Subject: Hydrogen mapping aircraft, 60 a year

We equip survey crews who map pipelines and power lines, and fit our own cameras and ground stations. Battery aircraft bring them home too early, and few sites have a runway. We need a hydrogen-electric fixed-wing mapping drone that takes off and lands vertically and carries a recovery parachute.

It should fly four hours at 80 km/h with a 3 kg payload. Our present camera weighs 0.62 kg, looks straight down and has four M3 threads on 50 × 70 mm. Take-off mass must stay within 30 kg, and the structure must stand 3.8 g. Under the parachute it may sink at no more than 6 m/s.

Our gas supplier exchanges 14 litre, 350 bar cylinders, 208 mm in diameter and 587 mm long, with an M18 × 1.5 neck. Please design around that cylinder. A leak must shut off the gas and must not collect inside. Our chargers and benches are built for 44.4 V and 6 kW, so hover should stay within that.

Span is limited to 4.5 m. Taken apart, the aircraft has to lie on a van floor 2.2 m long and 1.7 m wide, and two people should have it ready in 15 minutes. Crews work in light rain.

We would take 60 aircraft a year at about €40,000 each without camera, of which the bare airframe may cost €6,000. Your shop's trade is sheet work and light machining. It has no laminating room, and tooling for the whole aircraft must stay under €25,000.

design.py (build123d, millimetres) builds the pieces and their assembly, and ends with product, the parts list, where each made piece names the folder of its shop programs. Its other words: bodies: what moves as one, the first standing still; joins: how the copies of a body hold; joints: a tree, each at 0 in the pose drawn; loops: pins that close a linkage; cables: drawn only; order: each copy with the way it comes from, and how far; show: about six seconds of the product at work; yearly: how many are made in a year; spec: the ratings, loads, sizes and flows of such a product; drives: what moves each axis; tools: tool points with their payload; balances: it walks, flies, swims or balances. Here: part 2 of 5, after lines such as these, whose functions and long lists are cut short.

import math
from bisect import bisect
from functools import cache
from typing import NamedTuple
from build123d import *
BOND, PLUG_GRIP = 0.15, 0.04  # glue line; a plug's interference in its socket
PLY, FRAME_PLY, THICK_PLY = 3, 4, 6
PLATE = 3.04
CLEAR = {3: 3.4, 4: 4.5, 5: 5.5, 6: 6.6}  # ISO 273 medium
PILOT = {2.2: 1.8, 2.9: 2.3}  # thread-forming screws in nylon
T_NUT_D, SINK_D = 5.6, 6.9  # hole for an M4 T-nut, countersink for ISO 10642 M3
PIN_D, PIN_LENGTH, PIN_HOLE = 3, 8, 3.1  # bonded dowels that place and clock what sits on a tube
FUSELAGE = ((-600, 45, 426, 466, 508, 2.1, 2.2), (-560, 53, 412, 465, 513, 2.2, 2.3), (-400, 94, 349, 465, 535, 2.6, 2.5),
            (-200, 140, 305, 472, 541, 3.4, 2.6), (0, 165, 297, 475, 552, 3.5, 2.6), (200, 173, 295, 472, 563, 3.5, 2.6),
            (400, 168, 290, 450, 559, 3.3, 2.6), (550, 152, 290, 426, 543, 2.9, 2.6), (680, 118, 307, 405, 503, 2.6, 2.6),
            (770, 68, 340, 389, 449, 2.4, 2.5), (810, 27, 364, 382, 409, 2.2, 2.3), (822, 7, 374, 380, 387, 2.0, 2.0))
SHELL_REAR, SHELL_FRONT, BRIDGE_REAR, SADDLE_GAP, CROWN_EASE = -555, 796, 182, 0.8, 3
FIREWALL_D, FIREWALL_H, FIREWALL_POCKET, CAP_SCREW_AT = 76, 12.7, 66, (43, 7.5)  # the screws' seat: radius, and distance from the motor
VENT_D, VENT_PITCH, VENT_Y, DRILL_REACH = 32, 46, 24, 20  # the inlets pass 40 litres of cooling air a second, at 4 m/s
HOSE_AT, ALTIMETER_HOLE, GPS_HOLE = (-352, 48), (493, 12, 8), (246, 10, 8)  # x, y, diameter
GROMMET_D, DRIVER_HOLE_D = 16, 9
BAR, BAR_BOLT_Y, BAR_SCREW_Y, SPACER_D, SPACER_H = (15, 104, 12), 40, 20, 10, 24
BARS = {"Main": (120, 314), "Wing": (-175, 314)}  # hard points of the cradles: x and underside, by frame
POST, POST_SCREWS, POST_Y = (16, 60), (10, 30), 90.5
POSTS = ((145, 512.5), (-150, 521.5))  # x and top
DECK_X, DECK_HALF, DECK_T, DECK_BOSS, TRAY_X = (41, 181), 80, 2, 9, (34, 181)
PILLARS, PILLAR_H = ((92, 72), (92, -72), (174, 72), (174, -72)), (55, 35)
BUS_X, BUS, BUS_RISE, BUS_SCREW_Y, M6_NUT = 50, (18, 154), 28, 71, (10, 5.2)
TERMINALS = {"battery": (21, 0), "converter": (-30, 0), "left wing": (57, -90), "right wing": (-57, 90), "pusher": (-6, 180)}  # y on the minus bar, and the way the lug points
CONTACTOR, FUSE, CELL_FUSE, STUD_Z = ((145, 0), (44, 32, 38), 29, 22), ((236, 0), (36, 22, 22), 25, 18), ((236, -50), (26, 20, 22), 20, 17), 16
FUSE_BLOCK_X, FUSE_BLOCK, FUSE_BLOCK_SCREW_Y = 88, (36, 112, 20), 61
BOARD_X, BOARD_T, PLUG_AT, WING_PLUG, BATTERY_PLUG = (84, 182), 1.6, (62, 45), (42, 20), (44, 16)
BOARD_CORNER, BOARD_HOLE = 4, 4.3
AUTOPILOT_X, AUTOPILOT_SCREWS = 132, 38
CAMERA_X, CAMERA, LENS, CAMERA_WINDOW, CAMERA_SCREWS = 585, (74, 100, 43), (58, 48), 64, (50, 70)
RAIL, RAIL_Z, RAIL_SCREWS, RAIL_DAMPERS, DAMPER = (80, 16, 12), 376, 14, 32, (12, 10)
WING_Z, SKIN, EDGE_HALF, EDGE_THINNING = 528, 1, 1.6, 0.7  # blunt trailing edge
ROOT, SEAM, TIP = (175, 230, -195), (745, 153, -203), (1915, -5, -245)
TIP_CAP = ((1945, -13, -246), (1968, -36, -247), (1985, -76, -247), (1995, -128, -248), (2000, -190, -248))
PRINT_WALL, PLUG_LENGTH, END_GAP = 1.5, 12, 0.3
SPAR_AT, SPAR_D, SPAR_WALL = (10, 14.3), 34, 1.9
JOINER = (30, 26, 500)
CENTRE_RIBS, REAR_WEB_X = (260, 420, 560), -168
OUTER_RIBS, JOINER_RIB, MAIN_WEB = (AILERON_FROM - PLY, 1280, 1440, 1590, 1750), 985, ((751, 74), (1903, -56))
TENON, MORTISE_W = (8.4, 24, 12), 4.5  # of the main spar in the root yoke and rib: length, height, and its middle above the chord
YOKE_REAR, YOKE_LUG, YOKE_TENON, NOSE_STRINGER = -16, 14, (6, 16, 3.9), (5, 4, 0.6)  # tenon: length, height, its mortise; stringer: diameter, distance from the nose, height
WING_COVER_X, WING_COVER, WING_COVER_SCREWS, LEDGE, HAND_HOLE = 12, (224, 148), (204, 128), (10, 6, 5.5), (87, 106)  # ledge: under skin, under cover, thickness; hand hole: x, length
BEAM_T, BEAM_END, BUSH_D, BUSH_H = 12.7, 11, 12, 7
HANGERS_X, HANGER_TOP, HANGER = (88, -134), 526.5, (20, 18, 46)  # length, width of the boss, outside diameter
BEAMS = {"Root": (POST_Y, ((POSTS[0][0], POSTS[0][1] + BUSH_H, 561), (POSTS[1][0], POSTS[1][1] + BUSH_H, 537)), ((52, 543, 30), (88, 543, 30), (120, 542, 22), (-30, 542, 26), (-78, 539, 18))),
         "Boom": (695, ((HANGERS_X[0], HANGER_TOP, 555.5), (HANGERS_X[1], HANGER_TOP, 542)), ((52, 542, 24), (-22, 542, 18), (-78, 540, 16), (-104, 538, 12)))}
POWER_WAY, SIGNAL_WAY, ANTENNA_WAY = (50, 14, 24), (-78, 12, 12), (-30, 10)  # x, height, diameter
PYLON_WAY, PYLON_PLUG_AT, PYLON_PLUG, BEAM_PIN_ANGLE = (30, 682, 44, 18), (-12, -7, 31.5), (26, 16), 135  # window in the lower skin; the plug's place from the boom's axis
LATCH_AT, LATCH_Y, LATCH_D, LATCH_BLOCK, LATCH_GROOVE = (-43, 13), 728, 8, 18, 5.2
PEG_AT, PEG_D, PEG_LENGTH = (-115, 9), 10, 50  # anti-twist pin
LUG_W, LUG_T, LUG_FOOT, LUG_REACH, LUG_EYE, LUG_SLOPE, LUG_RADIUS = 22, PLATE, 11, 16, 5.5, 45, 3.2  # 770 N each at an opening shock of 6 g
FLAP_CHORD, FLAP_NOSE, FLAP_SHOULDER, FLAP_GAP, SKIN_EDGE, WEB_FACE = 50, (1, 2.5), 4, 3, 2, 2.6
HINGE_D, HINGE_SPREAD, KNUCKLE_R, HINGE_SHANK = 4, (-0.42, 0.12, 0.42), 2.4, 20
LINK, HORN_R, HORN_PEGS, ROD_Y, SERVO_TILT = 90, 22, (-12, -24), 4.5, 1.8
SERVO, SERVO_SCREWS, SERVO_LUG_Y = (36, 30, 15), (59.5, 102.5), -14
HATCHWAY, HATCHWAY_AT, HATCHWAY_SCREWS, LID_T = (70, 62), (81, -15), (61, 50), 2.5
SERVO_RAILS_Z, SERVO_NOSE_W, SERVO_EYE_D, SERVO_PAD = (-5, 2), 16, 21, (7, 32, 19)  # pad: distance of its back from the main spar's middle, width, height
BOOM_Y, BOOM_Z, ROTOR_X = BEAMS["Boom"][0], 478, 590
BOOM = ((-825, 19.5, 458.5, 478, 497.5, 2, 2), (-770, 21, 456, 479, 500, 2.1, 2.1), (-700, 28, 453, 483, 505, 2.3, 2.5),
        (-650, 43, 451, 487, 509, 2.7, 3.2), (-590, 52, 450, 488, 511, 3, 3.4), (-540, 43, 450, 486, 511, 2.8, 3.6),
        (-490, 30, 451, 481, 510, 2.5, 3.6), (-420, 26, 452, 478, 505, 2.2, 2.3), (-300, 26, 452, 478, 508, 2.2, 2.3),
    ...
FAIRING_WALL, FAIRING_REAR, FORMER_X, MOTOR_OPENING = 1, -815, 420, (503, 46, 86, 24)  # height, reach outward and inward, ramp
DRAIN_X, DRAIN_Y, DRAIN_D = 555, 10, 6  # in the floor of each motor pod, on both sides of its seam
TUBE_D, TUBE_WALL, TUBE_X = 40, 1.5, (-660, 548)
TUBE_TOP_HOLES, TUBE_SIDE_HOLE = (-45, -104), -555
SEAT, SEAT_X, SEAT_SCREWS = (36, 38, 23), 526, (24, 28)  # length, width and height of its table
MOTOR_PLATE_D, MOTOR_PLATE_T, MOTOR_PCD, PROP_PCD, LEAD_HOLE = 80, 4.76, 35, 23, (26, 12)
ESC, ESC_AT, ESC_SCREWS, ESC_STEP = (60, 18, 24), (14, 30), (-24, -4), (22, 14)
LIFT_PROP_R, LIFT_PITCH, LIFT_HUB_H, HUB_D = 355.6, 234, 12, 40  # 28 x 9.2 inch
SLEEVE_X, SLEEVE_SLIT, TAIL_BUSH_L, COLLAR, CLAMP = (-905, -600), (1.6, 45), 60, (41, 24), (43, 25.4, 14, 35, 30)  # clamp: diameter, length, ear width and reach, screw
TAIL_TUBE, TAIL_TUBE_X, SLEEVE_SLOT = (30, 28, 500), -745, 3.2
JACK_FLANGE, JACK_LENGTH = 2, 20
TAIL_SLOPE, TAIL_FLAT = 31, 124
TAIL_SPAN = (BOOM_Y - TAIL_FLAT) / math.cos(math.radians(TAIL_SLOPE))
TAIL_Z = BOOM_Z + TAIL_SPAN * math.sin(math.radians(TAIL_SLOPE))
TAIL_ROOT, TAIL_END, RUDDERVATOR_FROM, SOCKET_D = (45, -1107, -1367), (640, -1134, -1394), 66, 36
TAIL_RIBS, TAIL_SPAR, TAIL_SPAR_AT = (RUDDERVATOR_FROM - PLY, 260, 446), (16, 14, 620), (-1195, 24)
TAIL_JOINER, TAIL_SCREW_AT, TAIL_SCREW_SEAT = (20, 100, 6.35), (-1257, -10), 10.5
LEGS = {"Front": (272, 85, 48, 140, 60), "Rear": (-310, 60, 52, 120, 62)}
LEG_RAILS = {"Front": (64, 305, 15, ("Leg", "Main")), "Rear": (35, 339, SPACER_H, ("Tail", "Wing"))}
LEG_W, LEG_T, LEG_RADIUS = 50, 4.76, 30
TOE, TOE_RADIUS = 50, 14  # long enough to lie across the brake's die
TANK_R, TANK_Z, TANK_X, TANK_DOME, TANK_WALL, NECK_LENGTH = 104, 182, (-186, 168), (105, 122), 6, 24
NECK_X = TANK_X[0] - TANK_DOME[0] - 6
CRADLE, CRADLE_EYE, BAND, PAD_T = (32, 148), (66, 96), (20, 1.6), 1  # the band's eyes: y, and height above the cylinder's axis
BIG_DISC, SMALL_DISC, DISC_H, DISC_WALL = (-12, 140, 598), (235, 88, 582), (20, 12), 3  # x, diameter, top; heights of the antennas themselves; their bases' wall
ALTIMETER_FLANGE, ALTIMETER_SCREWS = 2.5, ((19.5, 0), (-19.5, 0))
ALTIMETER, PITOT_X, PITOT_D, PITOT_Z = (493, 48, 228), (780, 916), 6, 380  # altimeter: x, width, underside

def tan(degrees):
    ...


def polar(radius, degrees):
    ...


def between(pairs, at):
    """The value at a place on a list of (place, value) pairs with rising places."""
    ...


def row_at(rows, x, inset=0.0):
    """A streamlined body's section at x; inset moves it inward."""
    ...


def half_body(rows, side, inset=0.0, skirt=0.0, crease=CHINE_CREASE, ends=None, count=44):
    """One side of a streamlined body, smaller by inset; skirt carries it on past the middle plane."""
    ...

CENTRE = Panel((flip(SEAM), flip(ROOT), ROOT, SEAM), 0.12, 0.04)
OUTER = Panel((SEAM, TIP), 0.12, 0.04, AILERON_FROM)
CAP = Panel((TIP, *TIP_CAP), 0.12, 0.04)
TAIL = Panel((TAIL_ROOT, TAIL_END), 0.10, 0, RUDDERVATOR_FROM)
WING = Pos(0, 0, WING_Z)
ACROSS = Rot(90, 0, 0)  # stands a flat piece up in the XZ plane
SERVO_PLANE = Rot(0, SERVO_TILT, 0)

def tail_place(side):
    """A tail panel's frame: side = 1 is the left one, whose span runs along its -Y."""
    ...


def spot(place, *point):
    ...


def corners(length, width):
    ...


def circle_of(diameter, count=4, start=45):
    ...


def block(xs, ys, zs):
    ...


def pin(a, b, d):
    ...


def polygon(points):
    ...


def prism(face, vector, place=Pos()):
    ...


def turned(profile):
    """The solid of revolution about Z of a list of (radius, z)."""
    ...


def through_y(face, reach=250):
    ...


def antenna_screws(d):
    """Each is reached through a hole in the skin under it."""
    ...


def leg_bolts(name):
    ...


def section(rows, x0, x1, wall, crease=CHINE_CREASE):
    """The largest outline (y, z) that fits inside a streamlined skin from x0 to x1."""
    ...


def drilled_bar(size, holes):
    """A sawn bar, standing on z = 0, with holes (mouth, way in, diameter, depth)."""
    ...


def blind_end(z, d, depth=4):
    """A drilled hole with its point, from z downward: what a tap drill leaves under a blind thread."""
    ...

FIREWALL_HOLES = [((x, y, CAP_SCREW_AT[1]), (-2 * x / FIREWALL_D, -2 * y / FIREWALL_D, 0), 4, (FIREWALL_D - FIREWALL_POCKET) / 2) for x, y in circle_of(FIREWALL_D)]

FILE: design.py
def make_firewall():
    """A cup that comes out of the tail cap with the pusher motor, which is screwed to its underside."""
    with BuildPart() as firewall:
        with BuildSketch():
            Circle(FIREWALL_D / 2)
            with Locations(*circle_of(MOTOR_PCD)):
                Circle(CLEAR[4] / 2, mode=Mode.SUBTRACT)
            with Locations((0, 0), *circle_of(2 * LEAD_HOLE[0], start=0)):
                Circle(LEAD_HOLE[1] / 2, mode=Mode.SUBTRACT)
        extrude(amount=FIREWALL_H)
        with Locations((0, 0, FIREWALL_H)):
            Hole(FIREWALL_POCKET / 2, FIREWALL_H - PLATE)
        add([pin(at, Vector(at) + Vector(along) * (depth + 1), d) for at, along, d, depth in FIREWALL_HOLES], mode=Mode.SUBTRACT)
    return firewall.part


def make_camera_plate():
    with BuildPart() as plate:
        with BuildSketch():
            RectangleRounded(RAIL[0], 2 * POST_Y + 13, 6)
            with Locations((0, 68), (0, -68)):
                RectangleRounded(44, 26, 8, mode=Mode.SUBTRACT)
            RectangleRounded(44, 50, 8, mode=Mode.SUBTRACT)
            for spots, d in ((corners(2 * RAIL_DAMPERS, 2 * POST_Y), 4), (corners(*CAMERA_SCREWS), 3)):
                with Locations(*spots):
                    Circle(CLEAR[d] / 2, mode=Mode.SUBTRACT)
        extrude(amount=PLATE)
    return plate.part


BUS_SCREW_SPOTS = [(BUS_X, s * BUS_SCREW_Y) for s in (1, -1)]
TERMINAL_SPOTS = [(BUS_X, y) for y, _ in TERMINALS.values()]
DECK_SCREW_SPOTS = [(x, s * reach) for x, reach in ((CONTACTOR[0][0], CONTACTOR[3]), (FUSE_BLOCK_X, FUSE_BLOCK_SCREW_Y)) for s in (1, -1)]


def make_power_deck():
    """Carries contactor and fuse block on bosses, and the minus bar on posts that hold its nuts."""
    flats, high = M6_NUT
    with BuildPart() as deck:
        with BuildSketch():
            with Locations((sum(DECK_X) / 2, 0)):
                RectangleRounded(DECK_X[1] - DECK_X[0], 2 * DECK_HALF, 6)
            with Locations(*PILLARS):
                Circle(CLEAR[4] / 2, mode=Mode.SUBTRACT)
            with Locations((138, 52), (138, -52)):
                RectangleRounded(52, 36, 8, mode=Mode.SUBTRACT)
        extrude(amount=DECK_T)
        with BuildSketch():
            with Locations(*DECK_SCREW_SPOTS):
                Circle(4)
            with Locations(CONTACTOR[0], (FUSE_BLOCK_X, 0)):
                Rectangle(FUSE_BLOCK[0] - 6, 2)
        extrude(amount=DECK_BOSS)
        with BuildSketch():
            with Locations(*BUS_SCREW_SPOTS):
                Circle(4)
            with Locations(*TERMINAL_SPOTS):
                Circle(7.5)
            with Locations((BUS_X, 0)):
                Rectangle(2, 2 * BUS_SCREW_Y)
        extrude(amount=BUS_RISE)
        with BuildSketch(Plane.XY.offset(BUS_RISE)):
            with Locations(*TERMINAL_SPOTS):
                RegularPolygon(flats / 2 + BOND, 6, major_radius=False)
        extrude(amount=-high, mode=Mode.SUBTRACT)
        for spots, d in ((BUS_SCREW_SPOTS + DECK_SCREW_SPOTS, PILOT[2.9]), (TERMINAL_SPOTS, 8)):
            with Locations(*[(x, y, BUS_RISE) for x, y in spots]):
                Hole(d / 2)
    return deck.part


def make_bus_bar():
    with BuildPart() as bar:
        with BuildSketch():
            RectangleRounded(*BUS, 2)
            for spots, d in ((BUS_SCREW_SPOTS, 3), (TERMINAL_SPOTS, 6)):
                with Locations(*[(0, y) for _, y in spots]):
                    Circle(CLEAR[d] / 2, mode=Mode.SUBTRACT)
        extrude(amount=PLATE)
    return bar.part


def make_power_board():
    with BuildPart() as board:
        with BuildSketch():
            with Locations((sum(BOARD_X) / 2, 0)):
                RectangleRounded(BOARD_X[1] - BOARD_X[0], 2 * DECK_HALF, BOARD_CORNER)
            with Locations(*PILLARS):
                Circle(BOARD_HOLE / 2, mode=Mode.SUBTRACT)
        extrude(amount=BOARD_T)
    return board.part


def make_avionics_tray():
    with BuildPart() as tray:
        with BuildSketch():
            with Locations((sum(TRAY_X) / 2, 0)):
                RectangleRounded(TRAY_X[1] - TRAY_X[0], 2 * DECK_HALF, 6)
            with Locations(*PILLARS):
                Circle(CLEAR[4] / 2, mode=Mode.SUBTRACT)
            with Locations(*[(AUTOPILOT_X + s * AUTOPILOT_SCREWS, 0) for s in (1, -1)]):
                Circle(CLEAR[3] / 2, mode=Mode.SUBTRACT)
            with Locations(*[(PLUG_AT[0], s * PLUG_AT[1]) for s in (1, -1)]):
                Rectangle(WING_PLUG[0] + 2 * BOND, WING_PLUG[1] + 2 * BOND, mode=Mode.SUBTRACT)
            with Locations((AUTOPILOT_X, 50), (AUTOPILOT_X, -50)):
                RectangleRounded(60, 36, 8, mode=Mode.SUBTRACT)
            with Locations((PLUG_AT[0], 0)):
                RectangleRounded(38, 50, 8, mode=Mode.SUBTRACT)
        extrude(amount=PLY)
    return tray.part


# ---------------------------------------------------------------- Legs, cylinder and fittings

def leg_line(name):
    """Corners of half a leg bow's underside, (y, z), from its middle to the toe."""
    (_, flat, first, shoulder, second), (_, rail, spacer, _) = LEGS[name], LEG_RAILS[name]
    top = rail - spacer - LEG_T
    knee = (flat + polar(shoulder, first)[0], top - polar(shoulder, first)[1])
    heel = (knee[0] + knee[1] / tan(second), 0)
    return [(0, top), (flat, top), knee, heel, (heel[0] + TOE, 0)]


def make_leg_bow(name):
    half = leg_line(name)
    line = [(-y, z) for y, z in half[:0:-1]] + half[1:]
    with BuildPart() as bow:
        with BuildSketch(Plane.YZ):
            with BuildLine() as underside:
                Polyline(*line)
                fillet(underside.vertices().filter_by(lambda v: v.Y > 1), LEG_RADIUS)
                fillet(underside.vertices().filter_by(lambda v: v.Y < 1 and abs(abs(v.X) - half[3][0]) < 1), LEG_RADIUS + LEG_T)
                offset(amount=LEG_T, side=Side.LEFT)
            make_face()
        extrude(amount=LEG_W / 2, both=True)
        fillet(bow.edges().filter_by(Axis.Z).filter_by(lambda e: abs(e.center().Y) > half[4][0] - 1), TOE_RADIUS)
        with Locations(*[(x - LEGS[name][0], y, half[0][1] + LEG_T) for x, y in leg_bolts(name)]):
            Hole(CLEAR[5] / 2)
    return bow.part


CRADLE_TOP = BARS["Main"][1] - SPACER_H - TANK_Z
CRADLE_SEAT = 5


def make_cradle():
    """About the cylinder's axis; a fork at each side takes an eye of the band on a cross bolt."""
    (length, width), (y, z) = CRADLE, CRADLE_EYE
    half = [(width / 2, z - 16), (width / 2, CRADLE_TOP - 6), (width / 2 - 6, CRADLE_TOP)]
    with BuildPart() as cradle:
        with BuildSketch(Plane.YZ):
            add(polygon(half + [(-u, v) for u, v in half[::-1]]))
            Circle(TANK_R + PAD_T, mode=Mode.SUBTRACT)
            with Locations((y, z), (-y, z)):
                Circle(5.3 / 2, mode=Mode.SUBTRACT)
        extrude(amount=length / 2, both=True)
        for s in (1, -1):
            add(block((-BAND[0] / 2 - 0.5, BAND[0] / 2 + 0.5), (s * (y - 9), s * width), (0, 120)), mode=Mode.SUBTRACT)
            add(Pos(0, s * BAR_BOLT_Y) * turned([(0, 0), (5.5, 0), (5.5, CRADLE_TOP - CRADLE_SEAT), (CLEAR[5] / 2, CRADLE_TOP - CRADLE_SEAT), (CLEAR[5] / 2, 120), (0, 120)]), mode=Mode.SUBTRACT)
    return cradle.part


def make_cradle_pad():
    with BuildPart() as pad:
        with BuildSketch(Plane.YZ):
            Circle(TANK_R + PAD_T)
            Circle(TANK_R, mode=Mode.SUBTRACT)
            with Locations((0, TANK_R)):
                Rectangle(2 * CRADLE_EYE[0], 60, mode=Mode.INTERSECT)
        extrude(amount=CRADLE[0] / 2, both=True)
    return pad.part


def make_band():
    """Its spring gives as the cylinder swells by 4 in girth, and holds 600 N."""
    (width, thick), eye = BAND, Vector(CRADLE_EYE)
    angle = math.degrees(math.atan2(eye.Y, eye.X) - math.acos((TANK_R + thick / 2) / eye.length))
    run, other = eye - Vector(polar(TANK_R + thick / 2, angle)), lambda p: Vector(-p.X, p.Y)

    def side(r):
        at = Vector(polar(r, angle))
        return [Edge.make_line(at + run, at), Edge.make_three_point_arc(at, (0, -r), other(at)), Edge.make_line(other(at), other(at + run))]

    inner, outer = side(TANK_R), side(TANK_R + thick)
    with BuildPart() as band:
        with BuildSketch(Plane.YZ):
            add(Face(Wire([*inner, *outer, Edge.make_line(inner[0] @ 0, outer[0] @ 0), Edge.make_line(inner[2] @ 1, outer[2] @ 1)])))
            with Locations(eye, other(eye)):
                Circle(2.53 + thick)
                Circle(2.53, mode=Mode.SUBTRACT)
        extrude(amount=width / 2, both=True)
        add(Rot(-40, 0, 0) * pin((0, TANK_R + 6.6, -24), (0, TANK_R + 6.6, 24), 12))  # T-bolt and spring
    return band.part


def make_cylinder():
    def half(wall):
        r, (x0, x1), (aft, fore) = TANK_R - wall, TANK_X, (d - wall for d in TANK_DOME)
        dome = lambda x, depth: Edge.make_spline([Vector(x + depth * math.sin(k * math.pi / 12), r * math.cos(k * math.pi / 12) * (k < 6)) for k in range(7)], [Vector(depth, 0), Vector(0, -1)])
        return Face(Wire([dome(x0, -aft), Edge.make_line((x0, r), (x1, r)), dome(x1, fore), Edge.make_line((x1 + fore, 0), (x0 - aft, 0))]))

    with BuildPart() as cylinder:
        with BuildSketch():
            add(half(0))
            add(half(TANK_WALL), mode=Mode.SUBTRACT)
            add(polygon([(NECK_X, 0), (NECK_X + NECK_LENGTH, 0), (NECK_X + NECK_LENGTH, 17), (NECK_X, 17)]))
            add(polygon([(NECK_X, 0), (NECK_X + 30, 0), (NECK_X + 30, 9), (NECK_X, 9)]), mode=Mode.SUBTRACT)
        revolve(axis=Axis.X)
    return cylinder.part


def make_regulator():
    with BuildPart() as regulator:  # M18 x 1.5 stem, toward +Z
        add(turned([(0, -34), (15, -34), (18, -31), (18, 0), (9, 0), (9, NECK_LENGTH - 2), (0, NECK_LENGTH - 2)]))
        add(pin((0, 0, -20), (0, 30, -20), 12))
        add(pin((0, 0, -16), (30, 0, -16), 20))  # shut-off solenoid
    return regulator.part


def make_antenna_base(disc, height):
    x, d, top = disc
    seat = top - height
    with BuildPart() as base:
        with BuildSketch(Plane.XY.offset(seat)):
            Circle(d / 2)
        extrude(amount=-40)
        with BuildSketch(Plane.XY.offset(seat - DISC_WALL)):
            Circle(d / 2 - DISC_WALL)
        extrude(amount=-40, mode=Mode.SUBTRACT)
        with Locations(*[(*p, seat) for p in antenna_screws(d)]):
            Hole(CLEAR[4] / 2, DISC_WALL)
        with Locations((*antenna_lead(disc), seat)):
            Hole(6, DISC_WALL)
        if disc == SMALL_DISC:  # lets hydrogen out of the fuselage's crown
            add([Rot(0, 0, a) * block((0, d), (-11, 11), (seat - DISC_WALL - 3, seat - DISC_WALL)) for a in (70, 110)], mode=Mode.SUBTRACT)
        under = WING * CENTRE.solid((-ROOT[0], ROOT[0]), 1, -BOND) if disc == BIG_DISC else [half_body(FUSELAGE, side, -BOND, ends=(x - d, x + d), count=6) for side in (1, -1)]
        add([Pos(-x, 0, 0) * body for body in (under if isinstance(under, list) else [under])], mode=Mode.SUBTRACT)
        add(block((-d, d), (-d, d), (0, seat - 30)), mode=Mode.SUBTRACT)
    return base.part.solids().sort_by(Axis.Z)[-1]


def antenna_lead(disc):
    return (ANTENNA_WAY[0] - disc[0], 0) if disc == BIG_DISC else (GPS_HOLE[0] - disc[0], GPS_HOLE[1])


def make_antenna(d, height):
    with BuildPart() as antenna:
        with BuildSketch(Plane.XZ):
            add(polygon([(0, 0), (d / 2, 0), (d / 2, height - 7), (d / 2 - 5, height - 1.5), (0.3 * d, height), (d / 10, height), (d / 10, height - 0.6), (0, height - 0.6)]))
        revolve(axis=Axis.Z)
        add([pin((*p, 0), (*p, 7), 4) for p in antenna_screws(d)], mode=Mode.SUBTRACT)
    return antenna.part


def make_altimeter_housing():
    x, width, low = ALTIMETER
    with BuildPart() as housing:
        with BuildSketch(Plane.XY.offset(low + ALTIMETER_FLANGE)):
            RectangleRounded(width, width, 6)
            RectangleRounded(width - 5, width - 5, 3.5, mode=Mode.SUBTRACT)
        extrude(amount=70)
        with BuildSketch(Plane.XY.offset(low + ALTIMETER_FLANGE)):
            with Locations(*ALTIMETER_SCREWS):
                Circle(3.2)
                Circle(PILOT[2.2] / 2, mode=Mode.SUBTRACT)
        extrude(amount=10)
        add([Pos(-x, 0, 0) * half_body(FUSELAGE, side, -BOND, ends=(x - width, x + width), count=5) for side in (1, -1)], mode=Mode.SUBTRACT)
    return housing.part


# ---------------------------------------------------------------- Wing and tail

def wing_cover_outline(grow=0.0, radius=None):
    with BuildSketch() as outline:
        with Locations((WING_COVER_X, 0)):
            RectangleRounded(WING_COVER[0] + 2 * grow, WING_COVER[1] + 2 * grow, radius or 10 + grow)
    return outline.face()


def skin_openings(panel, side, up):
    """Plan views of what is routed out of a skin."""
    if panel.flap_from:
        ys = (panel.flap_from, panel.ends[1] + 20)
        cuts = [polygon([(panel.hinge_x(y, ahead), side * y) for y, ahead in ((ys[0], SKIN_EDGE), (ys[1], SKIN_EDGE), (ys[1], -80), (ys[0], -80))])]
        with BuildSketch() as hatchway:
            RectangleRounded(HATCHWAY[0] + 1.5, HATCHWAY[1] + 1.5, 5)
        x, y, _ = spot(panel.hinge(side), *HATCHWAY_AT, 0)
        return cuts + [Pos(x, y) * Rot(0, 0, side * panel.sweep) * hatchway.face()] * (up < 0)
    both = lambda spots: [(x, s * y) for x, y in spots for s in (1, -1)]
    with BuildSketch() as cuts:
        with Locations(*both([(x, POST_Y) for x, _ in POSTS] + [(x, BOOM_Y) for x in HANGERS_X] * (up > 0))):
            Circle(BUSH_D / 2 + 0.75)
        with Locations(*(both([(LATCH_AT[0], LATCH_Y)]) if up > 0 else [(ANTENNA_WAY[0], 0), *both([(SIGNAL_WAY[0], PLUG_AT[1])])])):
            Circle(ANTENNA_WAY[1] / 2 + (up < 0) * 3)
        if up > 0:
            add(wing_cover_outline(0.5))
        else:
            with Locations(*both([(x, BOOM_Y) for x in HANGERS_X])):
                RectangleRounded(HANGER[0] + 5, HANGER[1] + 5, 4)
            with Locations(*both([PYLON_WAY[:2]])):
                RectangleRounded(*PYLON_WAY[2:], 6)
            with Locations((HAND_HOLE[0], 0)):
                RectangleRounded(HAND_HOLE[1], WING_COVER[1], 12)
    return list(cuts.faces())


def skin_stations(panel, past=0.0):
    ys = [s[0] for s in panel.stations]
    gap = END_GAP if panel.flap_from else 0
    return [ys[0] + gap - past, *ys[1:-1], ys[-1] - gap + past]


def make_skin(panel, side, up):
    with BuildPart() as skin:
        add(panel.half(skin_stations(panel), side, up))
        add(panel.half(skin_stations(panel, 5), side, up, SKIN, 3), mode=Mode.SUBTRACT)
        split(bisect_by=Plane((0, 0, up * BOND / 2), z_dir=(0, 0, up)))
        add([prism(face, (0, 0, 200), Pos(0, 0, -100)) for face in skin_openings(panel, side, up)], mode=Mode.SUBTRACT)
    return skin.part


def wing_layer(outside, inside, outline):
    """What lies between two depths under the centre wing's top, within an outline."""
    layer = CENTRE.half((-100, 100), 1, 1, outside) - CENTRE.half((-105, 105), 1, 1, inside, 3)
    return layer & prism(outline, (0, 0, 100))


def wing_cover_screws():
    """Their seats on the cover; Z points out of the skin."""
    top = lambda x: CENTRE.height(0, x, 1)
    spots = [(WING_COVER_X + x, y) for x, y in corners(*WING_COVER_SCREWS)]
    return [Plane((x, y, top(x)), z_dir=(top(x - 2) - top(x + 2), 0, 4)).location for x, y in spots]


def make_wing_cover():
    """Carries the survey antenna; under it a hand reaches the wing plugs."""
    with BuildPart() as cover:
        add(wing_layer(0, PRINT_WALL, wing_cover_outline()))
        add([seat * pin((0, 0, -5), (0, 0, 5), 3.2) for seat in wing_cover_screws()], mode=Mode.SUBTRACT)
        holes = [(ANTENNA_WAY[0], 0, ANTENNA_WAY[1]), *((BIG_DISC[0] + x, y, DRIVER_HOLE_D) for x, y in antenna_screws(BIG_DISC[1]))]
        add([pin((x, y, 0), (x, y, 60), d) for x, y, d in holes], mode=Mode.SUBTRACT)
    return cover.part


def make_cover_ledge():
    """Bonded under the edge of the upper skin's opening, which it stiffens."""
    outside, inside, thick = LEDGE
    with BuildPart() as ledge:
        add(wing_layer(SKIN + BOND, SKIN + BOND + thick, wing_cover_outline(outside)))
        add(wing_layer(0, PRINT_WALL, wing_cover_outline(0.5)), mode=Mode.SUBTRACT)
        add(prism(wing_cover_outline(-inside, 30), (0, 0, 100)), mode=Mode.SUBTRACT)
        add([seat * pin((0, 0, -PRINT_WALL - 0.5), (0, 0, -10), 7) for seat in wing_cover_screws()])
        add([seat * pin((0, 0, 0), (0, 0, -11), PILOT[2.9]) for seat in wing_cover_screws()], mode=Mode.SUBTRACT)
    return ledge.part


def main_web_x(y):
    return between(MAIN_WEB, y)


def make_rib(panel, y, thick, holes=(), front=None, back=None, slots=()):
    """A rib from y to y + thick. holes: (x, z, diameter); slots: (x, z, length, height); lightening holes fill a thin rib."""
    y += thick
    nose, tail = panel.edges(y)
    x, rounds = (front or nose - 12) - 16, []
    while x > (back or tail) + 16 and thick == PLY:
        top, bottom = (panel.height(y, x, up, SKIN) for up in (1, -1))
        d = math.floor(top - bottom - 12)
        if d >= 8 and all(abs(x - u) >= (d + e) / 2 + 6 for u, _, e in [*holes, *rounds]):
            rounds.append((x, round((top + bottom) / 2), d))
        x -= 2
    with BuildPart() as rib:
        with BuildSketch():
            add(Face(panel.outline(y, SKIN + BOND, front=front, back=back or tail + 12)))
            for x, z, d in [*holes, *rounds]:
                with Locations((x, z)):
                    Circle(d / 2, mode=Mode.SUBTRACT)
            for slot in slots:
                with Locations(slot[:2]):
                    Rectangle(*slot[2:], mode=Mode.SUBTRACT)
        extrude(amount=thick)
    return rib.part


SPAR_HOLE, JOINER_HOLE = (*SPAR_AT, SPAR_D + 2 * BOND), (*SPAR_AT, JOINER[0] + 2 * BOND)
SEAM_PLUG = (16, 8)
SEAM_HOLES, SEAM_SLOT = [(*LATCH_AT, LATCH_D + 2 * BOND), (*PEG_AT, PEG_D + 2 * BOND)], (*SIGNAL_WAY[:2], SEAM_PLUG[0] + 2 * BOND, SEAM_PLUG[1] + 2 * BOND)


def wire_way(panel, y):
    """(x, z, diameter) of the servo lead's hole in a rib."""
    x = panel.hinge_x(y, 46)
    return x, round(sum(panel.height(y, x, up) for up in (1, -1)) / 2), 9


def make_centre_rib(y):
    return make_rib(CENTRE, y, PLY, [SPAR_HOLE, POWER_WAY, SIGNAL_WAY], back=REAR_WEB_X)


def make_end_rib():
    return make_rib(CENTRE, SEAM[0] - THICK_PLY, THICK_PLY, [SPAR_HOLE, *SEAM_HOLES], slots=[SEAM_SLOT])


def root_mortise():
    """The swept tenon lies against its rear wall."""
    return main_web_x(SEAM[0] + THICK_PLY + PLATE) - PLATE / 2 - BOND + MORTISE_W / 2, TENON[2], MORTISE_W, TENON[1] + 2 * BOND


def make_root_rib():
    return make_rib(OUTER, SEAM[0], THICK_PLY, [JOINER_HOLE, *SEAM_HOLES], slots=[SEAM_SLOT, root_mortise()])


def make_root_yoke():
    return make_rib(OUTER, SEAM[0] + THICK_PLY, PLATE, [JOINER_HOLE, (48, 14, 22)], root_mortise()[0] + YOKE_LUG, YOKE_REAR, [root_mortise()])


def make_joiner_yoke():
    length, height, _ = YOKE_TENON
    front = main_web_x(JOINER_RIB) - PLATE / 2 - 0.02
    with BuildPart() as yoke:
        add(make_rib(OUTER, JOINER_RIB - PLATE, PLATE, [JOINER_HOLE], front, YOKE_REAR))
        add(block((front, front + length), (TENON[2] - height / 2, TENON[2] + height / 2), (0, PLATE)))
    return yoke.part


def nose_stringer_at(y, side=1):
    return Vector(OUTER.edges(y)[0] - NOSE_STRINGER[1], side * y, NOSE_STRINGER[2])


NOSE_RIBS = (JOINER_RIB, *OUTER_RIBS)
NOSE_STRINGER_Y = (SEAM[0] + THICK_PLY + 1, TIP[0] - PLUG_LENGTH - 1)
NOSE_STRINGER_L = round((nose_stringer_at(NOSE_STRINGER_Y[1]) - nose_stringer_at(NOSE_STRINGER_Y[0])).length)


def make_nose_rib(y):
    """From the main spar to the nose stringer, which lies in its notch."""
    x, _, z = nose_stringer_at(y + PLY)
    return make_rib(OUTER, y, PLY, [(x, z, NOSE_STRINGER[0] + BOND)], x, main_web_x(y) + PLATE / 2 + 0.02)


def make_nose_stringer():
    """Backs the seam of the two skins."""
    with BuildPart() as stringer:
        with BuildSketch():
            Circle(NOSE_STRINGER[0] / 2)
        extrude(amount=NOSE_STRINGER_L)
    return stringer.part


def make_bay_rib(panel, y, thick=PLY):
    """A rib of the outer wing or the tail; inboard of the control surface it runs on to the trailing edge."""
    holes = [wire_way(panel, y), *([JOINER_HOLE] if y == JOINER_RIB else []), *([(TAIL_SPAR_AT[0], 0, TAIL_SPAR[0] + 2 * BOND)] if panel == TAIL else [])]
    front = main_web_x(y + thick) - PLATE / 2 - 0.02 if panel == OUTER else None
    return make_rib(panel, y, thick, holes, front, panel.hinge_x(y, WEB_FACE + THICK_PLY + 0.02) if y >= panel.flap_from else None)


def web_place(start, end, thick, side):
    """Stands a flat spar up, with its X from start to end, each (y, x), and its thickness centred on that line."""
    a, b = Vector(start[1], side * start[0]), Vector(end[1], side * end[0])
    return Plane(a, x_dir=b - a, z_dir=(b - a).cross(Vector(0, 0, 1))).location * Pos(0, 0, -thick / 2)


def make_web(panel, line, thick, holes=()):
    """A spar that fills the section's height along a line of (y, x) points. holes: (distance, z, diameter)."""
    run = lambda y, x: math.hypot(y - line[0][0], x - line[0][1])
    stations = [(y, between(line, y)) for y in sorted({*(line[0][0] + (line[-1][0] - line[0][0]) * k / 4 for k in range(5)), *(p[0] for p in line)})]
    edge = lambda up: [(run(y, x), up * min(up * panel.height(y, x + s * thick / 2, up, SKIN + BOND) for s in (1, -1))) for y, x in stations]
    with BuildPart() as web:
        with BuildSketch():
            add(polygon(edge(-1) + edge(1)[::-1]))
            for distance, z, d in holes:
                with Locations((distance, z)):
                    Circle(d / 2, mode=Mode.SUBTRACT)
        extrude(amount=thick)
    return web.part


CENTRE_WEB = [(y, REAR_WEB_X - PLY / 2) for y in (THICK_PLY - SEAM[0], -ROOT[0], ROOT[0], SEAM[0] - THICK_PLY)]
MAIN_SPAR = [(y, main_web_x(y)) for y in (MAIN_WEB[0][0] + PLATE + 0.2, MAIN_WEB[1][0] - 0.2)]


def hinge_web(panel):
    return [(y, panel.hinge_x(y, WEB_FACE + THICK_PLY / 2)) for y in (panel.flap_from + 0.15, panel.ends[1] - PLUG_LENGTH - 0.15)]


def hinge_spots(panel):
    return [round(share * panel.flap_length) for share in HINGE_SPREAD]


def make_hinge_spar(panel):
    line = hinge_web(panel)
    middle = (panel.flap_middle - line[0][0]) / math.cos(math.radians(panel.sweep)) + (WEB_FACE + THICK_PLY / 2) * math.sin(math.radians(panel.sweep))
    spots = sorted({s * y for y in hinge_spots(panel) for s in (1, -1)})  # drilled for either hand
    return make_web(panel, line, THICK_PLY, [(middle + y, panel.hinge_z, HINGE_D + 2 * BOND) for y in spots])


def make_main_spar():
    run = lambda y: math.hypot(y - MAIN_SPAR[0][0], main_web_x(y) - MAIN_SPAR[0][1])
    holes = []
    for y in range(1040, 1880, 40):
        top, bottom = (OUTER.height(y, main_web_x(y), up, SKIN) for up in (1, -1))
        if all(abs(y - rib) > 14 for rib in NOSE_RIBS):
            holes.append((run(y), round((top + bottom) / 2), 16 if y < 1500 else 14))
    length, height, z = TENON
    with BuildPart() as spar:
        add(make_web(OUTER, MAIN_SPAR, PLATE, holes))
        add(block((-length, 0), (z - height / 2, z + height / 2), (0, PLATE)))
        with BuildSketch():
            with Locations((run(JOINER_RIB - PLATE / 2), z)):
                Rectangle(YOKE_TENON[2], YOKE_TENON[1] + 2 * BOND)
        extrude(amount=PLATE, mode=Mode.SUBTRACT)
    return spar.part


BEAM_PIN_WAY = Vector(polar(1, BEAM_PIN_ANGLE)[0], 0, polar(1, BEAM_PIN_ANGLE)[1])

SPAR_PIN_HOLES = [(tuple(BEAM_PIN_WAY * SPAR_D / 2 + Vector(0, s * y, 0)), tuple(-BEAM_PIN_WAY)) for s in (1, -1) for y, _, _ in BEAMS.values()]


def make_centre_spar():
    with BuildPart() as spar:
        with BuildSketch(Plane.XZ):
            Circle(SPAR_D / 2)
            Circle(SPAR_D / 2 - SPAR_WALL, mode=Mode.SUBTRACT)
        extrude(amount=SEAM[0], both=True)
        add([pin(at, Vector(at) + Vector(along) * 5, PIN_HOLE) for at, along in SPAR_PIN_HOLES], mode=Mode.SUBTRACT)
    return spar.part


def beam_pin_hole(reach=40):
    """Its mouth, way in and depth."""
    x, y = polar(1, BEAM_PIN_ANGLE)
    return (SPAR_AT[0] + reach * x, SPAR_AT[1] + reach * y, BEAM_T / 2), (-x, -y, 0), reach - SPAR_D / 3


def beam_outline(name):
    y, (fore, aft), _ = BEAMS[name]
    inside = lambda x, up: round(WING_Z + CENTRE.height(y + BEAM_T / 2, x, up, SKIN + 0.6), 1)
    xs = (fore[0] - 30, SPAR_AT[0] + 14, SPAR_AT[0] - 14, -55, aft[0] + 40)
    edge = lambda up: [(fore[0] + BEAM_END, fore[1 + (up > 0)]), (fore[0] - BEAM_END, fore[1 + (up > 0)]), *((x, inside(x, up)) for x in xs), (aft[0] + BEAM_END, aft[1 + (up > 0)]), (aft[0] - BEAM_END, aft[1 + (up > 0)])]
    return [(x, z - WING_Z) for x, z in edge(1) + edge(-1)[::-1]]


def make_beam(name):
    _, bolts, holes = BEAMS[name]
    with BuildPart() as beam:
        with BuildSketch():
            add(polygon(beam_outline(name)))
            for x, z, d in [SPAR_HOLE, *((x, z - WING_Z, d) for x, z, d in holes)]:
                with Locations((x, z)):
                    Circle(d / 2, mode=Mode.SUBTRACT)
        extrude(amount=BEAM_T)
        add([pin((x, -50, BEAM_T / 2), (x, 50, BEAM_T / 2), CLEAR[6]) for x, _, _ in bolts], mode=Mode.SUBTRACT)
        at, along, depth = beam_pin_hole()
        add(pin(at, Vector(at) + Vector(along) * depth, PIN_HOLE), mode=Mode.SUBTRACT)
    return beam.part


LATCH_BLOCK_L = SEAM[0] - THICK_PLY - BOOM_Y - BEAM_T / 2
LATCH_HOLES = [((0, LATCH_BLOCK_L / 2, LATCH_BLOCK / 2), (0, -1, 0), LATCH_D + 0.2, LATCH_BLOCK_L), ((0, LATCH_BLOCK_L / 2 - (SEAM[0] - THICK_PLY - LATCH_Y), LATCH_BLOCK), (0, 0, -1), 4, LATCH_BLOCK)]


def make_latch_block():
    return drilled_bar((LATCH_BLOCK, LATCH_BLOCK_L, LATCH_BLOCK), LATCH_HOLES)


def latch_pin_profile():
    """(radius, z), from the flange that lies behind the root rib to the conical nose; the latch screw's tip stands in the groove."""
    r, groove = LATCH_D / 2, SEAM[0] + THICK_PLY - LATCH_Y
    near, far = groove - LATCH_GROOVE / 2, groove + LATCH_GROOVE / 2
    return [(7, -2), (7, 0), (r, 0), (r, near), (r - 1.5, near), (r - 1.5, far), (r, far), (r, groove + 6), (r - 2, groove + 11)]


def make_latch_pin():
    profile = latch_pin_profile()
    with BuildPart() as latch:
        with BuildSketch(Plane.XZ):
            add(polygon([(0, profile[0][1]), *profile, (0, profile[-1][1])]))
        revolve(axis=Axis.Z)
    return latch.part


def make_bridle_lug():
    """Bolt at the origin; the eye leans toward +X."""
    lean = Pos(LUG_FOOT, 0, LUG_T + LUG_RADIUS) * Rot(0, -LUG_SLOPE, 0) * Pos(0, 0, -LUG_T - LUG_RADIUS)
    with BuildPart() as lug:
        for place, reach, d in ((Pos(LUG_FOOT, 0, 0), -LUG_FOOT, CLEAR[6]), (lean, LUG_REACH, LUG_EYE)):
            with BuildSketch(Plane(place)):
                with Locations((reach / 2, 0)):
                    Rectangle(abs(reach), LUG_W)
                with Locations((reach, 0)):
                    Circle(LUG_W / 2)
                    Circle(d / 2, mode=Mode.SUBTRACT)
            extrude(amount=LUG_T)
        end = polygon([(LUG_FOOT, s * LUG_W / 2, z) for s, z in ((1, 0), (1, LUG_T), (-1, LUG_T), (-1, 0))])
        add(Solid.revolve(end, LUG_SLOPE, Axis((LUG_FOOT, 0, LUG_T + LUG_RADIUS), (0, -1, 0))))
    return lug.part


def plug(panel, ys, side, wall=None):
    """The spigot that enters a panel's skins, ahead of its hinge line; with wall, the room inside it."""
    wires = [panel.outline(y, SKIN + BOND + (wall or 0), lambda x, z: (x, side * y, z), back=panel.hinge_x(y, WEB_FACE + 2 * (wall or 0))) for y in ys]
    return Solid.make_loft(wires, ruled=True)


def make_wing_tip(side):
    at = lambda y: (lambda x, z: (x, side * y, z))
    with BuildPart() as tip:
        add(Solid.make_loft([CAP.outline(y, 0, at(y)) for y, _, _ in CAP.stations]))
        add(plug(OUTER, (TIP[0] - PLUG_LENGTH, TIP[0]), side))
        rooms = [(OUTER, TIP[0] - PLUG_LENGTH - 1), (CAP, TIP[0] + 4), *((CAP, y) for y, _, _ in TIP_CAP[:3])]
        add(Solid.make_loft([p.outline(y, SKIN + PRINT_WALL, at(y), p.edges(y)[0] - 7, TIP[2] + FLAP_CHORD + 8) for p, y in rooms], ruled=True), mode=Mode.SUBTRACT)
    return tip.part


def make_tail_socket(side):
    """In the tail panel's frame: a sleeve on the tail tube, with the root of the panel."""
    y, nose, tail = TAIL_ROOT
    stop, bore = TAIL_TUBE_X - TAIL_TUBE[2], TAIL_TUBE[0] / 2 + BOND
    spar_x, spar_from = TAIL_SPAR_AT
    with BuildPart() as socket:
        add(Plane.YZ * turned([(0, tail - 3), (5, tail - 3), (11, tail + 14), (16, tail + 45), (SOCKET_D / 2, tail + 85), (SOCKET_D / 2, nose + 2), (SOCKET_D / 2 - 1, nose + 4), (0, nose + 4)]))
        add(TAIL.solid((2, y), side))
        add(plug(TAIL, (y, y + PLUG_LENGTH), side))
        add(Plane.YZ * turned([(0, tail + 50), (12, tail + 50), (bore - 2, tail + 85), (bore - 2, stop), (bore, stop), (bore, nose + 3), (bore + 1, nose + 5), (0, nose + 5)]), mode=Mode.SUBTRACT)
        add(pin((spar_x, side * spar_from, 0), (spar_x, side * 80, 0), TAIL_SPAR[0] + 2 * BOND), mode=Mode.SUBTRACT)
        for front, back in ((nose - 12, spar_x + 12), (spar_x - 12, TAIL.hinge_x(y, 8))):
            add(TAIL.solid((SOCKET_D / 2 + 2, y + PLUG_LENGTH + 1), side, SKIN + PRINT_WALL, front=front, back=back), mode=Mode.SUBTRACT)
        add(pin((wire_way(TAIL, y)[0], 0, 0), (wire_way(TAIL, y)[0], side * 30, 0), 14), mode=Mode.SUBTRACT)
    return socket.part


def make_tail_top(side):
    """Half of the flat top with its corner, about the middle of the tail's top; side = 1 is the left."""
    panel = Pos(0, 0, -TAIL_Z) * tail_place(side)
    mitre = Pos(0, side * TAIL_FLAT, 0) * Rot(-side * TAIL_SLOPE / 2, 0, 0)
    spar_end = TAIL_SPAR_AT[1] + TAIL_SPAR[2]

    def loft(inset, middle, end, **limits):
        places = [(TAIL_SPAN, lambda x, z: (x, side * middle, z)), (TAIL_SPAN, lambda x, z: spot(mitre, x, 0, z / math.cos(math.radians(TAIL_SLOPE / 2)))), (end, lambda x, z: spot(panel, x, -side * end, z))]
        return Solid.make_loft([TAIL.outline(y, inset, place, **limits) for y, place in places], ruled=True)

    x, width, length, height = TAIL_SCREW_AT[0], *TAIL_JOINER
    with BuildPart() as top:
        add(loft(0, 0, TAIL_END[0]))
        add(panel * plug(TAIL, (TAIL_END[0] - PLUG_LENGTH, TAIL_END[0]), -side))
        add(loft(PRINT_WALL, 2, spar_end + 3, back=TAIL_END[2] + 22) - block((x - width / 2 - 3, x + width / 2 + 3), (-length / 2 - 3, length / 2 + 3), (-30, 30)), mode=Mode.SUBTRACT)
        add(panel * pin((TAIL_SPAR_AT[0], -side * 600, 0), (TAIL_SPAR_AT[0], -side * spar_end, 0), TAIL_SPAR[0] + 2 * BOND), mode=Mode.SUBTRACT)
        for front, back in ((TAIL_END[1] - 12, TAIL_SPAR_AT[0] + 12), (TAIL_SPAR_AT[0] - 12, TAIL.hinge_x(TAIL_END[0], 8))):
            add(panel * TAIL.solid((TAIL_END[0] - PLUG_LENGTH - 1, spar_end + 5), -side, SKIN + PRINT_WALL, front=front, back=back), mode=Mode.SUBTRACT)
        add(block((x - width / 2 - BOND, x + width / 2 + BOND), (-length / 2 - BOND, length / 2 + BOND), (-height / 2 - BOND, height / 2 + BOND)), mode=Mode.SUBTRACT)
        if side < 0:
            add(Pos(*TAIL_SCREW_AT) * turned([(0, -6), (CLEAR[4] / 2, -6), (CLEAR[4] / 2, TAIL_SCREW_SEAT), (4.5, TAIL_SCREW_SEAT), (4.5, 20), (0, 20)]), mode=Mode.SUBTRACT)
    return top.part


def make_tail_joiner():
    with BuildPart() as joiner:
        with BuildSketch():
            Rectangle(*TAIL_JOINER[:2])
            chamfer(vertices(), 1.5)
            with Locations((0, TAIL_SCREW_AT[1])):
                Circle(2, mode=Mode.SUBTRACT)
        extrude(amount=TAIL_JOINER[2])
    return joiner.part


# ---------------------------------------------------------------- Control surfaces: Y is the hinge line

def flap_section(panel):
    upper = [(-FLAP_NOSE[0], FLAP_NOSE[1]), (-FLAP_SHOULDER, panel.flap_half), (-FLAP_CHORD, EDGE_HALF)]
    return upper + [(x, -z) for x, z in upper[::-1]]


def flap_holes(panel):
    """(mouth, way in, diameter, depth): hinge shanks, their knuckles' pockets, and the horn's pegs."""
    holes = [((0, y, 0), (-1, 0, 0), d, depth) for y in hinge_spots(panel) for d, depth in ((HINGE_D + 0.1, HINGE_SHANK + 1), (7, 3))]
    return holes + [((x, 0, -10), (0, 0, 1), 4.1, 12) for x in HORN_PEGS]


def make_flap(panel):
    with BuildPart() as flap:
        with BuildSketch(Plane.XZ):
            add(polygon(flap_section(panel)))
        extrude(amount=panel.flap_length / 2, both=True)
        add([Plane(at, z_dir=-Vector(along)) * blind_end(0, d, depth) for at, along, d, depth in flap_holes(panel)], mode=Mode.SUBTRACT)
    return flap.part


def make_horn(panel):
    under = lambda x: -between([(-FLAP_CHORD, EDGE_HALF), (-FLAP_SHOULDER, panel.flap_half)], x) - 0.05
    front, back = HORN_PEGS[0] + 4, HORN_PEGS[1] - 5
    with BuildPart() as horn:
        with BuildSketch(Plane.XZ):
            add(polygon([(front, under(front)), (back, under(back)), (back, under(back) - 2), (-3, -HORN_R - 2.5), (3, -HORN_R + 2.5)]))
            with Locations((0, -HORN_R)):
                Circle(4.2)
                Circle(3.1 / 2, mode=Mode.SUBTRACT)
        extrude(amount=1.5, both=True)
        with BuildSketch(Plane.XZ):
            add(polygon([(front, under(front)), (back, under(back)), (back, under(back) - 2), (front, under(front) - 2)]))
        extrude(amount=6, both=True)
        add([pin((x, 0, under(x) - 1), (x, 0, 1.5), 3.9) for x in HORN_PEGS])
    return horn.part


def make_hinge_half(fixed):
    """A pinned point hinge: tongue and pin on the spar's side, fork on the surface's."""
    sign = 1 if fixed else -1
    with BuildPart() as half:
        for y0, y1 in ((-0.7, 0.7),) if fixed else ((-2, -0.75), (0.75, 2)):
            add([pin((0, y0, 0), (0, y1, 0), 2 * KNUCKLE_R), block((0, sign * 3.2), (y0 * 0.8 if abs(y0) > 1 else y0, y1 * 0.8 if abs(y1) > 1 else y1), (-1.1, 1.1))])
        add(pin((sign * WEB_FACE, 0, 0), (sign * (14 if fixed else HINGE_SHANK), 0, 0), HINGE_D))
        add(pin((0, -2, 0), (0, 2, 0), 1.4 if fixed else 1.46), mode=Mode.ADD if fixed else Mode.SUBTRACT)
    return half.part


HATCHWAY_SPOTS = [(HATCHWAY_AT[0] + x, HATCHWAY_AT[1] + y) for x, y in corners(*HATCHWAY_SCREWS)]
SERVO_SEAT = -SERVO[2] / 2


def make_servo_frame():
    """Lies in the lower skin's hatchway. Its two feet are bonded to the hinge spar; its nose by the pad to the main spar, or by the eye round the tail spar, on either hand."""
    with BuildPart() as frame:
        with BuildSketch(Plane.XY.offset(SERVO_SEAT + SKIN + BOND)):
            with Locations(HATCHWAY_AT):
                RectangleRounded(HATCHWAY[0] + 6, HATCHWAY[1] + 8, 6)
        extrude(amount=2.5)
        with BuildSketch(Plane.XY.offset(SERVO_SEAT)):
            with Locations(HATCHWAY_AT):
                RectangleRounded(*HATCHWAY, 4.5)
        extrude(amount=2)
        with BuildSketch(Plane.XY.offset(SERVO_SEAT)):
            with Locations(*HATCHWAY_SPOTS):
                Circle(3.5)
        extrude(amount=8.5)
        x, y = HATCHWAY_AT
        for s in (1, -1):
            add(block((WEB_FACE + THICK_PLY + BOND, x - 26), (y + s * 16, y + s * 34), SERVO_RAILS_Z))
            add(block((x - 26, x + 30), (y + s * 27, y + s * 34), SERVO_RAILS_Z))
        add(block((x + 26, x + 35), (y - 34, y + 34), SERVO_RAILS_Z))
        tip, (low, high) = main_web_x(OUTER.flap_middle) - OUTER.hinge_x(OUTER.flap_middle), SERVO_RAILS_Z
        with BuildSketch(Plane.XZ):
            add(polygon([(x + 26, low), (tip - SERVO_PAD[0], low), (tip - SERVO_PAD[0], high), (x + 26, high)]))
            with Locations(polar(TAIL_SPAR_AT[0] - TAIL.hinge_x(TAIL.flap_middle), SERVO_TILT)):
                Circle(SERVO_EYE_D / 2)
            make_hull()
        extrude(amount=SERVO_NOSE_W / 2, both=True)
        with Locations((tip, 0, low)):
            Box(*SERVO_PAD, align=(Align.MAX, Align.CENTER, Align.MIN))
        for s in (1, -1):
            wing, tail = ((panel.hinge(s) * SERVO_PLANE).inverse() for panel in (OUTER, TAIL))
            add(wing * web_place(*MAIN_SPAR, PLATE, s) * block((0, TIP[0]), (-50, 50), (-BOND, PLATE + BOND)), mode=Mode.SUBTRACT)
            add(tail * pin((TAIL_SPAR_AT[0], 0, 0), (TAIL_SPAR_AT[0], s * TAIL_SPAR[2], 0), TAIL_SPAR[0] + 2 * BOND), mode=Mode.SUBTRACT)
        ends = frame.edges().filter_by(lambda e: abs(e.center().Z - low) < 0.01).sort_by(Axis.X)
        chamfer(ends[:2] + ends[-2:], 0.8)  # feet and pad lead in between the spars
        with BuildSketch(Plane.XY.offset(SERVO_SEAT)):
            with Locations((HATCHWAY_AT[0], HATCHWAY_AT[1] + 1)):
                RectangleRounded(52, 50, 2)
        extrude(amount=12, mode=Mode.SUBTRACT)
        with Locations(*[(x, y, 5) for x, y in HATCHWAY_SPOTS]):
            Hole(PILOT[2.9] / 2)
    return frame.part


def make_servo_lid():
    with BuildPart() as lid:
        with BuildSketch(Plane.XY.offset(SERVO_SEAT)):
            with Locations(HATCHWAY_AT):
                RectangleRounded(*HATCHWAY, 4.5)
            with Locations(*HATCHWAY_SPOTS):
                Circle(3.2 / 2, mode=Mode.SUBTRACT)
            with Locations((LINK, -0.5)):
                RectangleRounded(28, 6, 2, mode=Mode.SUBTRACT)
        extrude(amount=-LID_T)
        for x in SERVO_SCREWS:
            add(block((x - 3.2, x + 3.2), (SERVO_LUG_Y - 10, SERVO_LUG_Y), (SERVO_SEAT, 4)))
            add(pin((x, SERVO_LUG_Y - 11, 0), (x, SERVO_LUG_Y, 0), PILOT[2.2]), mode=Mode.SUBTRACT)
    return lid.part


def make_servo_case():
    middle, face = sum(SERVO_SCREWS) / 2, -6
    with BuildPart() as case:
        add(block((middle - SERVO[0] / 2, middle + SERVO[0] / 2), (face - SERVO[1], face), (SERVO_SEAT, -SERVO_SEAT)))
        fillet(case.edges().filter_by(Axis.Y), 1.5)
        add(block((SERVO_SCREWS[0] - 3, SERVO_SCREWS[1] + 3), (SERVO_LUG_Y, SERVO_LUG_Y + 2), (-6, 6)))
        add(pin((LINK, face, 0), (LINK, -3, 0), 12))
        add([pin((x, -20, 0), (x, 0, 0), 2.5) for x in SERVO_SCREWS], mode=Mode.SUBTRACT)
        add(Pos(LINK, 0, 0) * ACROSS * turned([(0, 0), (3.03, 0), (3.03, 9.95), (5.1, 9.95), (5.1, 13.05), (0, 13.05)]), mode=Mode.SUBTRACT)
    return case.part


def make_servo_arm():
    """Output shaft with its gear and arm, about the Y axis."""
    with BuildPart() as arm:
        with BuildSketch(Plane.XZ.offset(-1.5)):
            add(polygon([(5, 0), (3.2, -HORN_R), (-3.2, -HORN_R), (-5, 0)]))
            Circle(5.2)
            with Locations((0, -HORN_R)):
                Circle(3.4)
                Circle(1.5, mode=Mode.SUBTRACT)
        extrude(amount=4)
        add(ACROSS * turned([(0, 0), (3, 0), (3, 10), (5, 10), (5, 13), (0, 13)]))
    return arm.part


def make_link_ball():
    with BuildPart() as ball:
        Sphere(3)
        Cylinder(2.2, 6)
        Cylinder(1.5 + 0.03, 8, mode=Mode.SUBTRACT)
    return ball.part


def make_link_socket():
    with BuildPart() as link:
        Cylinder(4.5, 3)
        add([block((0, 8), (-2, 2), (-1.5, 1.5)), pin((7, 0, 0), (20, 0, 0), 5.4)])
        Sphere(3.04, mode=Mode.SUBTRACT)
        add(pin((9, 0, 0), (20, 0, 0), 3), mode=Mode.SUBTRACT)
    return link.part


# ---------------------------------------------------------------- Booms

def fairing_openings():
    """Side views (x, z) of the cuts for the wing's underside and for the two lift drives, which come out upward after four screws."""
    z, outward, inward, ramp = MOTOR_OPENING
    outer, inner = ROTOR_X + outward, ROTOR_X - inward
    cuts = [polygon([(-outer - 2.6 * ramp, z + 30), (-outer - 2.6 * ramp, z + 6), (-outer, z), (-inner, z), (ramp - inner, z + 12), (ramp - inner, z + 30)]),
            polygon([(inner - ramp, z + 30), (inner - ramp, z + 12), (inner, z), (ROTOR_X + 100, z), (ROTOR_X + 100, z + 30)])]
    y = BOOM_Y - 24
    under = CENTRE.curve(y, -1, -SADDLE_GAP, lambda x, z: (x, WING_Z + z), back=CENTRE.edges(y)[1] + 4)
    nose, tail = under @ 0, under @ 1
    back = [tail, tail - Vector(50, 0), tail + Vector(-50, 40), nose + Vector(0, 36), nose]
    return cuts + [Face(Wire([under, *(Edge.make_line(a, b) for a, b in zip(back, back[1:]))]))]


def fairing_room(side, skirt):
    return half_body(BOOM, side, FAIRING_WALL, skirt, 0, (BOOM[0][0], BOOM[-1][0] - FAIRING_WALL), 70)


def fairing_drains(side):
    """Where the drill starts, under each pod."""
    return [(x, side * DRAIN_Y, row_at(BOOM, x)[2] - 1) for x in (DRAIN_X, -DRAIN_X)]


def make_boom_fairing(side):
    with BuildPart() as fairing:
        add(half_body(BOOM, side, crease=0, count=70))
        add(block((FAIRING_REAR, 800), (side * BOND / 2, side * 100), (400, 600)), mode=Mode.INTERSECT)
        add(fairing_room(side, 4), mode=Mode.SUBTRACT)
        add([through_y(face) for face in fairing_openings()], mode=Mode.SUBTRACT)
        add([pin((x, y, z), (x, y, z + DRILL_REACH), DRAIN_D) for x, y, z in fairing_drains(side)], mode=Mode.SUBTRACT)
    return fairing.part


def make_boom_former():
    with BuildPart() as former:
        with BuildSketch():
            add(Pos(0, -BOOM_Z) * section(BOOM, FORMER_X - THICK_PLY / 2, FORMER_X + THICK_PLY / 2, FAIRING_WALL, 0))
            Circle(TUBE_D / 2 + BOND, mode=Mode.SUBTRACT)
        extrude(amount=THICK_PLY)
    return former.part


def tube_along_x(d, wall, xs):
    return pin((xs[0], 0, 0), (xs[1], 0, 0), d) - pin((xs[0], 0, 0), (xs[1], 0, 0), d - 2 * wall)


TUBE_HOLES = [*(((x, 0, TUBE_D / 2), (0, 0, -1)) for x in TUBE_TOP_HOLES), ((TUBE_SIDE_HOLE, -TUBE_D / 2, 0), (0, 1, 0))]
TUBE_PINS = (*HANGERS_X, SEAT_X, -SEAT_X)


def make_boom_tube():
    with BuildPart() as tube:
        add(tube_along_x(TUBE_D, TUBE_WALL, TUBE_X))
        add([pin(at, Vector(at) + Vector(along) * 10, GROMMET_D) for at, along in TUBE_HOLES], mode=Mode.SUBTRACT)
        add([pin((x, 0, 0), (x, TUBE_D, 0), PIN_HOLE) for x in TUBE_PINS], mode=Mode.SUBTRACT)
    return tube.part


def make_plug_saddle():
    """Seats the pylon socket on the boom tube, about the tube's axis."""
    (_, y, z), (width, height) = PYLON_PLUG_AT, PYLON_PLUG
    with BuildPart() as saddle:
        with BuildSketch(Plane.YZ):
            with Locations((0, z - height / 2)):
                Rectangle(width + 2 * abs(y) - 4, 10, align=(Align.CENTER, Align.MAX))
            Circle(TUBE_D / 2 + BOND, mode=Mode.SUBTRACT)
        extrude(amount=-SEAM_DEPTH)
    return saddle.part


def ring_outline(d, width, reach):
    """A ring of diameter d with a table or ear of that width, which reaches so far along +Y."""
    with BuildSketch() as outline:
        Circle(d / 2)
        with Locations((0, reach / 2)):
            Rectangle(width, reach)
        fillet(outline.vertices().filter_by(lambda v: 1 < v.Y < reach - 1), 10)
    return outline.face()


def make_hanger():
    """Bonded on the boom tube, which runs along Z; the wing bolt comes down -Y."""
    length, width, d = HANGER
    top = HANGER_TOP - BOOM_Z
    with BuildPart() as hanger:
        extrude(ring_outline(d, width, top), length, dir=(0, 0, 1))
        Hole(TUBE_D / 2 + BOND)
        chamfer(hanger.edges().filter_by(GeomType.CIRCLE).filter_by(lambda e: abs(e.radius - TUBE_D / 2 - BOND) < 0.01), 0.5)
        add(Pos(0, 0, length / 2) * Rot(-90, 0, 0) * (pin((0, 0, top - 18), (0, 0, top), 6) + blind_end(top - 18, 5)), mode=Mode.SUBTRACT)
        add(pin((0, 0, length / 2), (d, 0, length / 2), PIN_HOLE), mode=Mode.SUBTRACT)
    return hanger.part


SEAT_HOLES = [((x, SEAT[2], SEAT[0] / 2 + z), (0, -1, 0), 4, 6) for z, x in corners(*SEAT_SCREWS)]


def seat_outline():
    return ring_outline(2 * SEAT[2] - 0.4, *SEAT[1:])


def make_motor_seat():
    """Bonded on the boom tube, which runs along Z; the motor plate lies on its +Y face."""
    with BuildPart() as seat:
        extrude(seat_outline(), SEAT[0], dir=(0, 0, 1))
        Hole(TUBE_D / 2 + BOND)
        chamfer(seat.edges().filter_by(GeomType.CIRCLE).filter_by(lambda e: abs(e.radius - TUBE_D / 2 - BOND) < 0.01), 0.5)
        add([pin(at, Vector(at) + Vector(along) * 16, d) for at, along, d, _ in SEAT_HOLES], mode=Mode.SUBTRACT)
        add(pin((0, 0, SEAT[0] / 2), (TUBE_D, 0, SEAT[0] / 2), PIN_HOLE), mode=Mode.SUBTRACT)
    return seat.part


PLATE_SEAT_SPOTS = [(SEAT_X - ROTOR_X + x, y) for x, y in corners(*SEAT_SCREWS)]
PLATE_ESC_SPOTS = [(ESC_AT[0] + x, ESC_AT[1]) for x in ESC_SCREWS]


def make_motor_plate():
    """The motor's axis is the origin; the seat lies toward -X. It is the speed controller's heat sink too."""
    back, half = SEAT_X - ROTOR_X - SEAT[0] / 2, SEAT_SCREWS[1] / 2 + 7
    with BuildPart() as plate:
        with BuildSketch():
            Circle(MOTOR_PLATE_D / 2)
            add(polygon([(back, -half), (back + SEAT[0], -half), (-20, -34), (-20, 34), (back + SEAT[0], half), (back, half)]))
            with Locations(*circle_of(MOTOR_PCD), *PLATE_SEAT_SPOTS):
                Circle(CLEAR[4] / 2, mode=Mode.SUBTRACT)
            Circle(LEAD_HOLE[1] / 2, mode=Mode.SUBTRACT)
            with Locations((ESC_AT[0] + ESC[0] / 2 - ESC_STEP[0] + 14, ESC_AT[1] + 4)):  # way for the three phase leads
                RectangleRounded(30, 30, 3, mode=Mode.SUBTRACT)
        extrude(amount=MOTOR_PLATE_T)
        with Locations(*[(*p, MOTOR_PLATE_T) for p in PLATE_ESC_SPOTS]):
            CounterSinkHole(CLEAR[3] / 2, SINK_D / 2, counter_sink_angle=90)
    return plate.part


def make_prop_washer(bore, screws):
    with BuildPart() as washer:
        with BuildSketch():
            Circle(HUB_D / 2 - 3)
            Circle(bore / 2, mode=Mode.SUBTRACT)
            if screws:
                with Locations(*circle_of(PROP_PCD)):
                    Circle(CLEAR[3] / 2, mode=Mode.SUBTRACT)
        extrude(amount=PLATE)
    return washer.part


def tail_bush_profile():
    bore, fit = SPAR_D / 2 + BOND, TUBE_D / 2 - TUBE_WALL - BOND
    return [(bore, -2), (TUBE_D / 2, -2), (TUBE_D / 2, 0), (fit, 0), (fit, TAIL_BUSH_L - 0.5), (fit - 0.5, TAIL_BUSH_L), (bore, TAIL_BUSH_L)]


def make_tail_bush():
    with BuildPart() as bush:
        with BuildSketch(Plane.XZ):
            add(polygon(tail_bush_profile()))
        revolve(axis=Axis.Z)
    return bush.part


JACK_X = TAIL_TUBE_X + JACK_FLANGE
JACK_STOP_X = JACK_X + JACK_LENGTH + PIN_D / 2  # the pin that the socket is pushed against
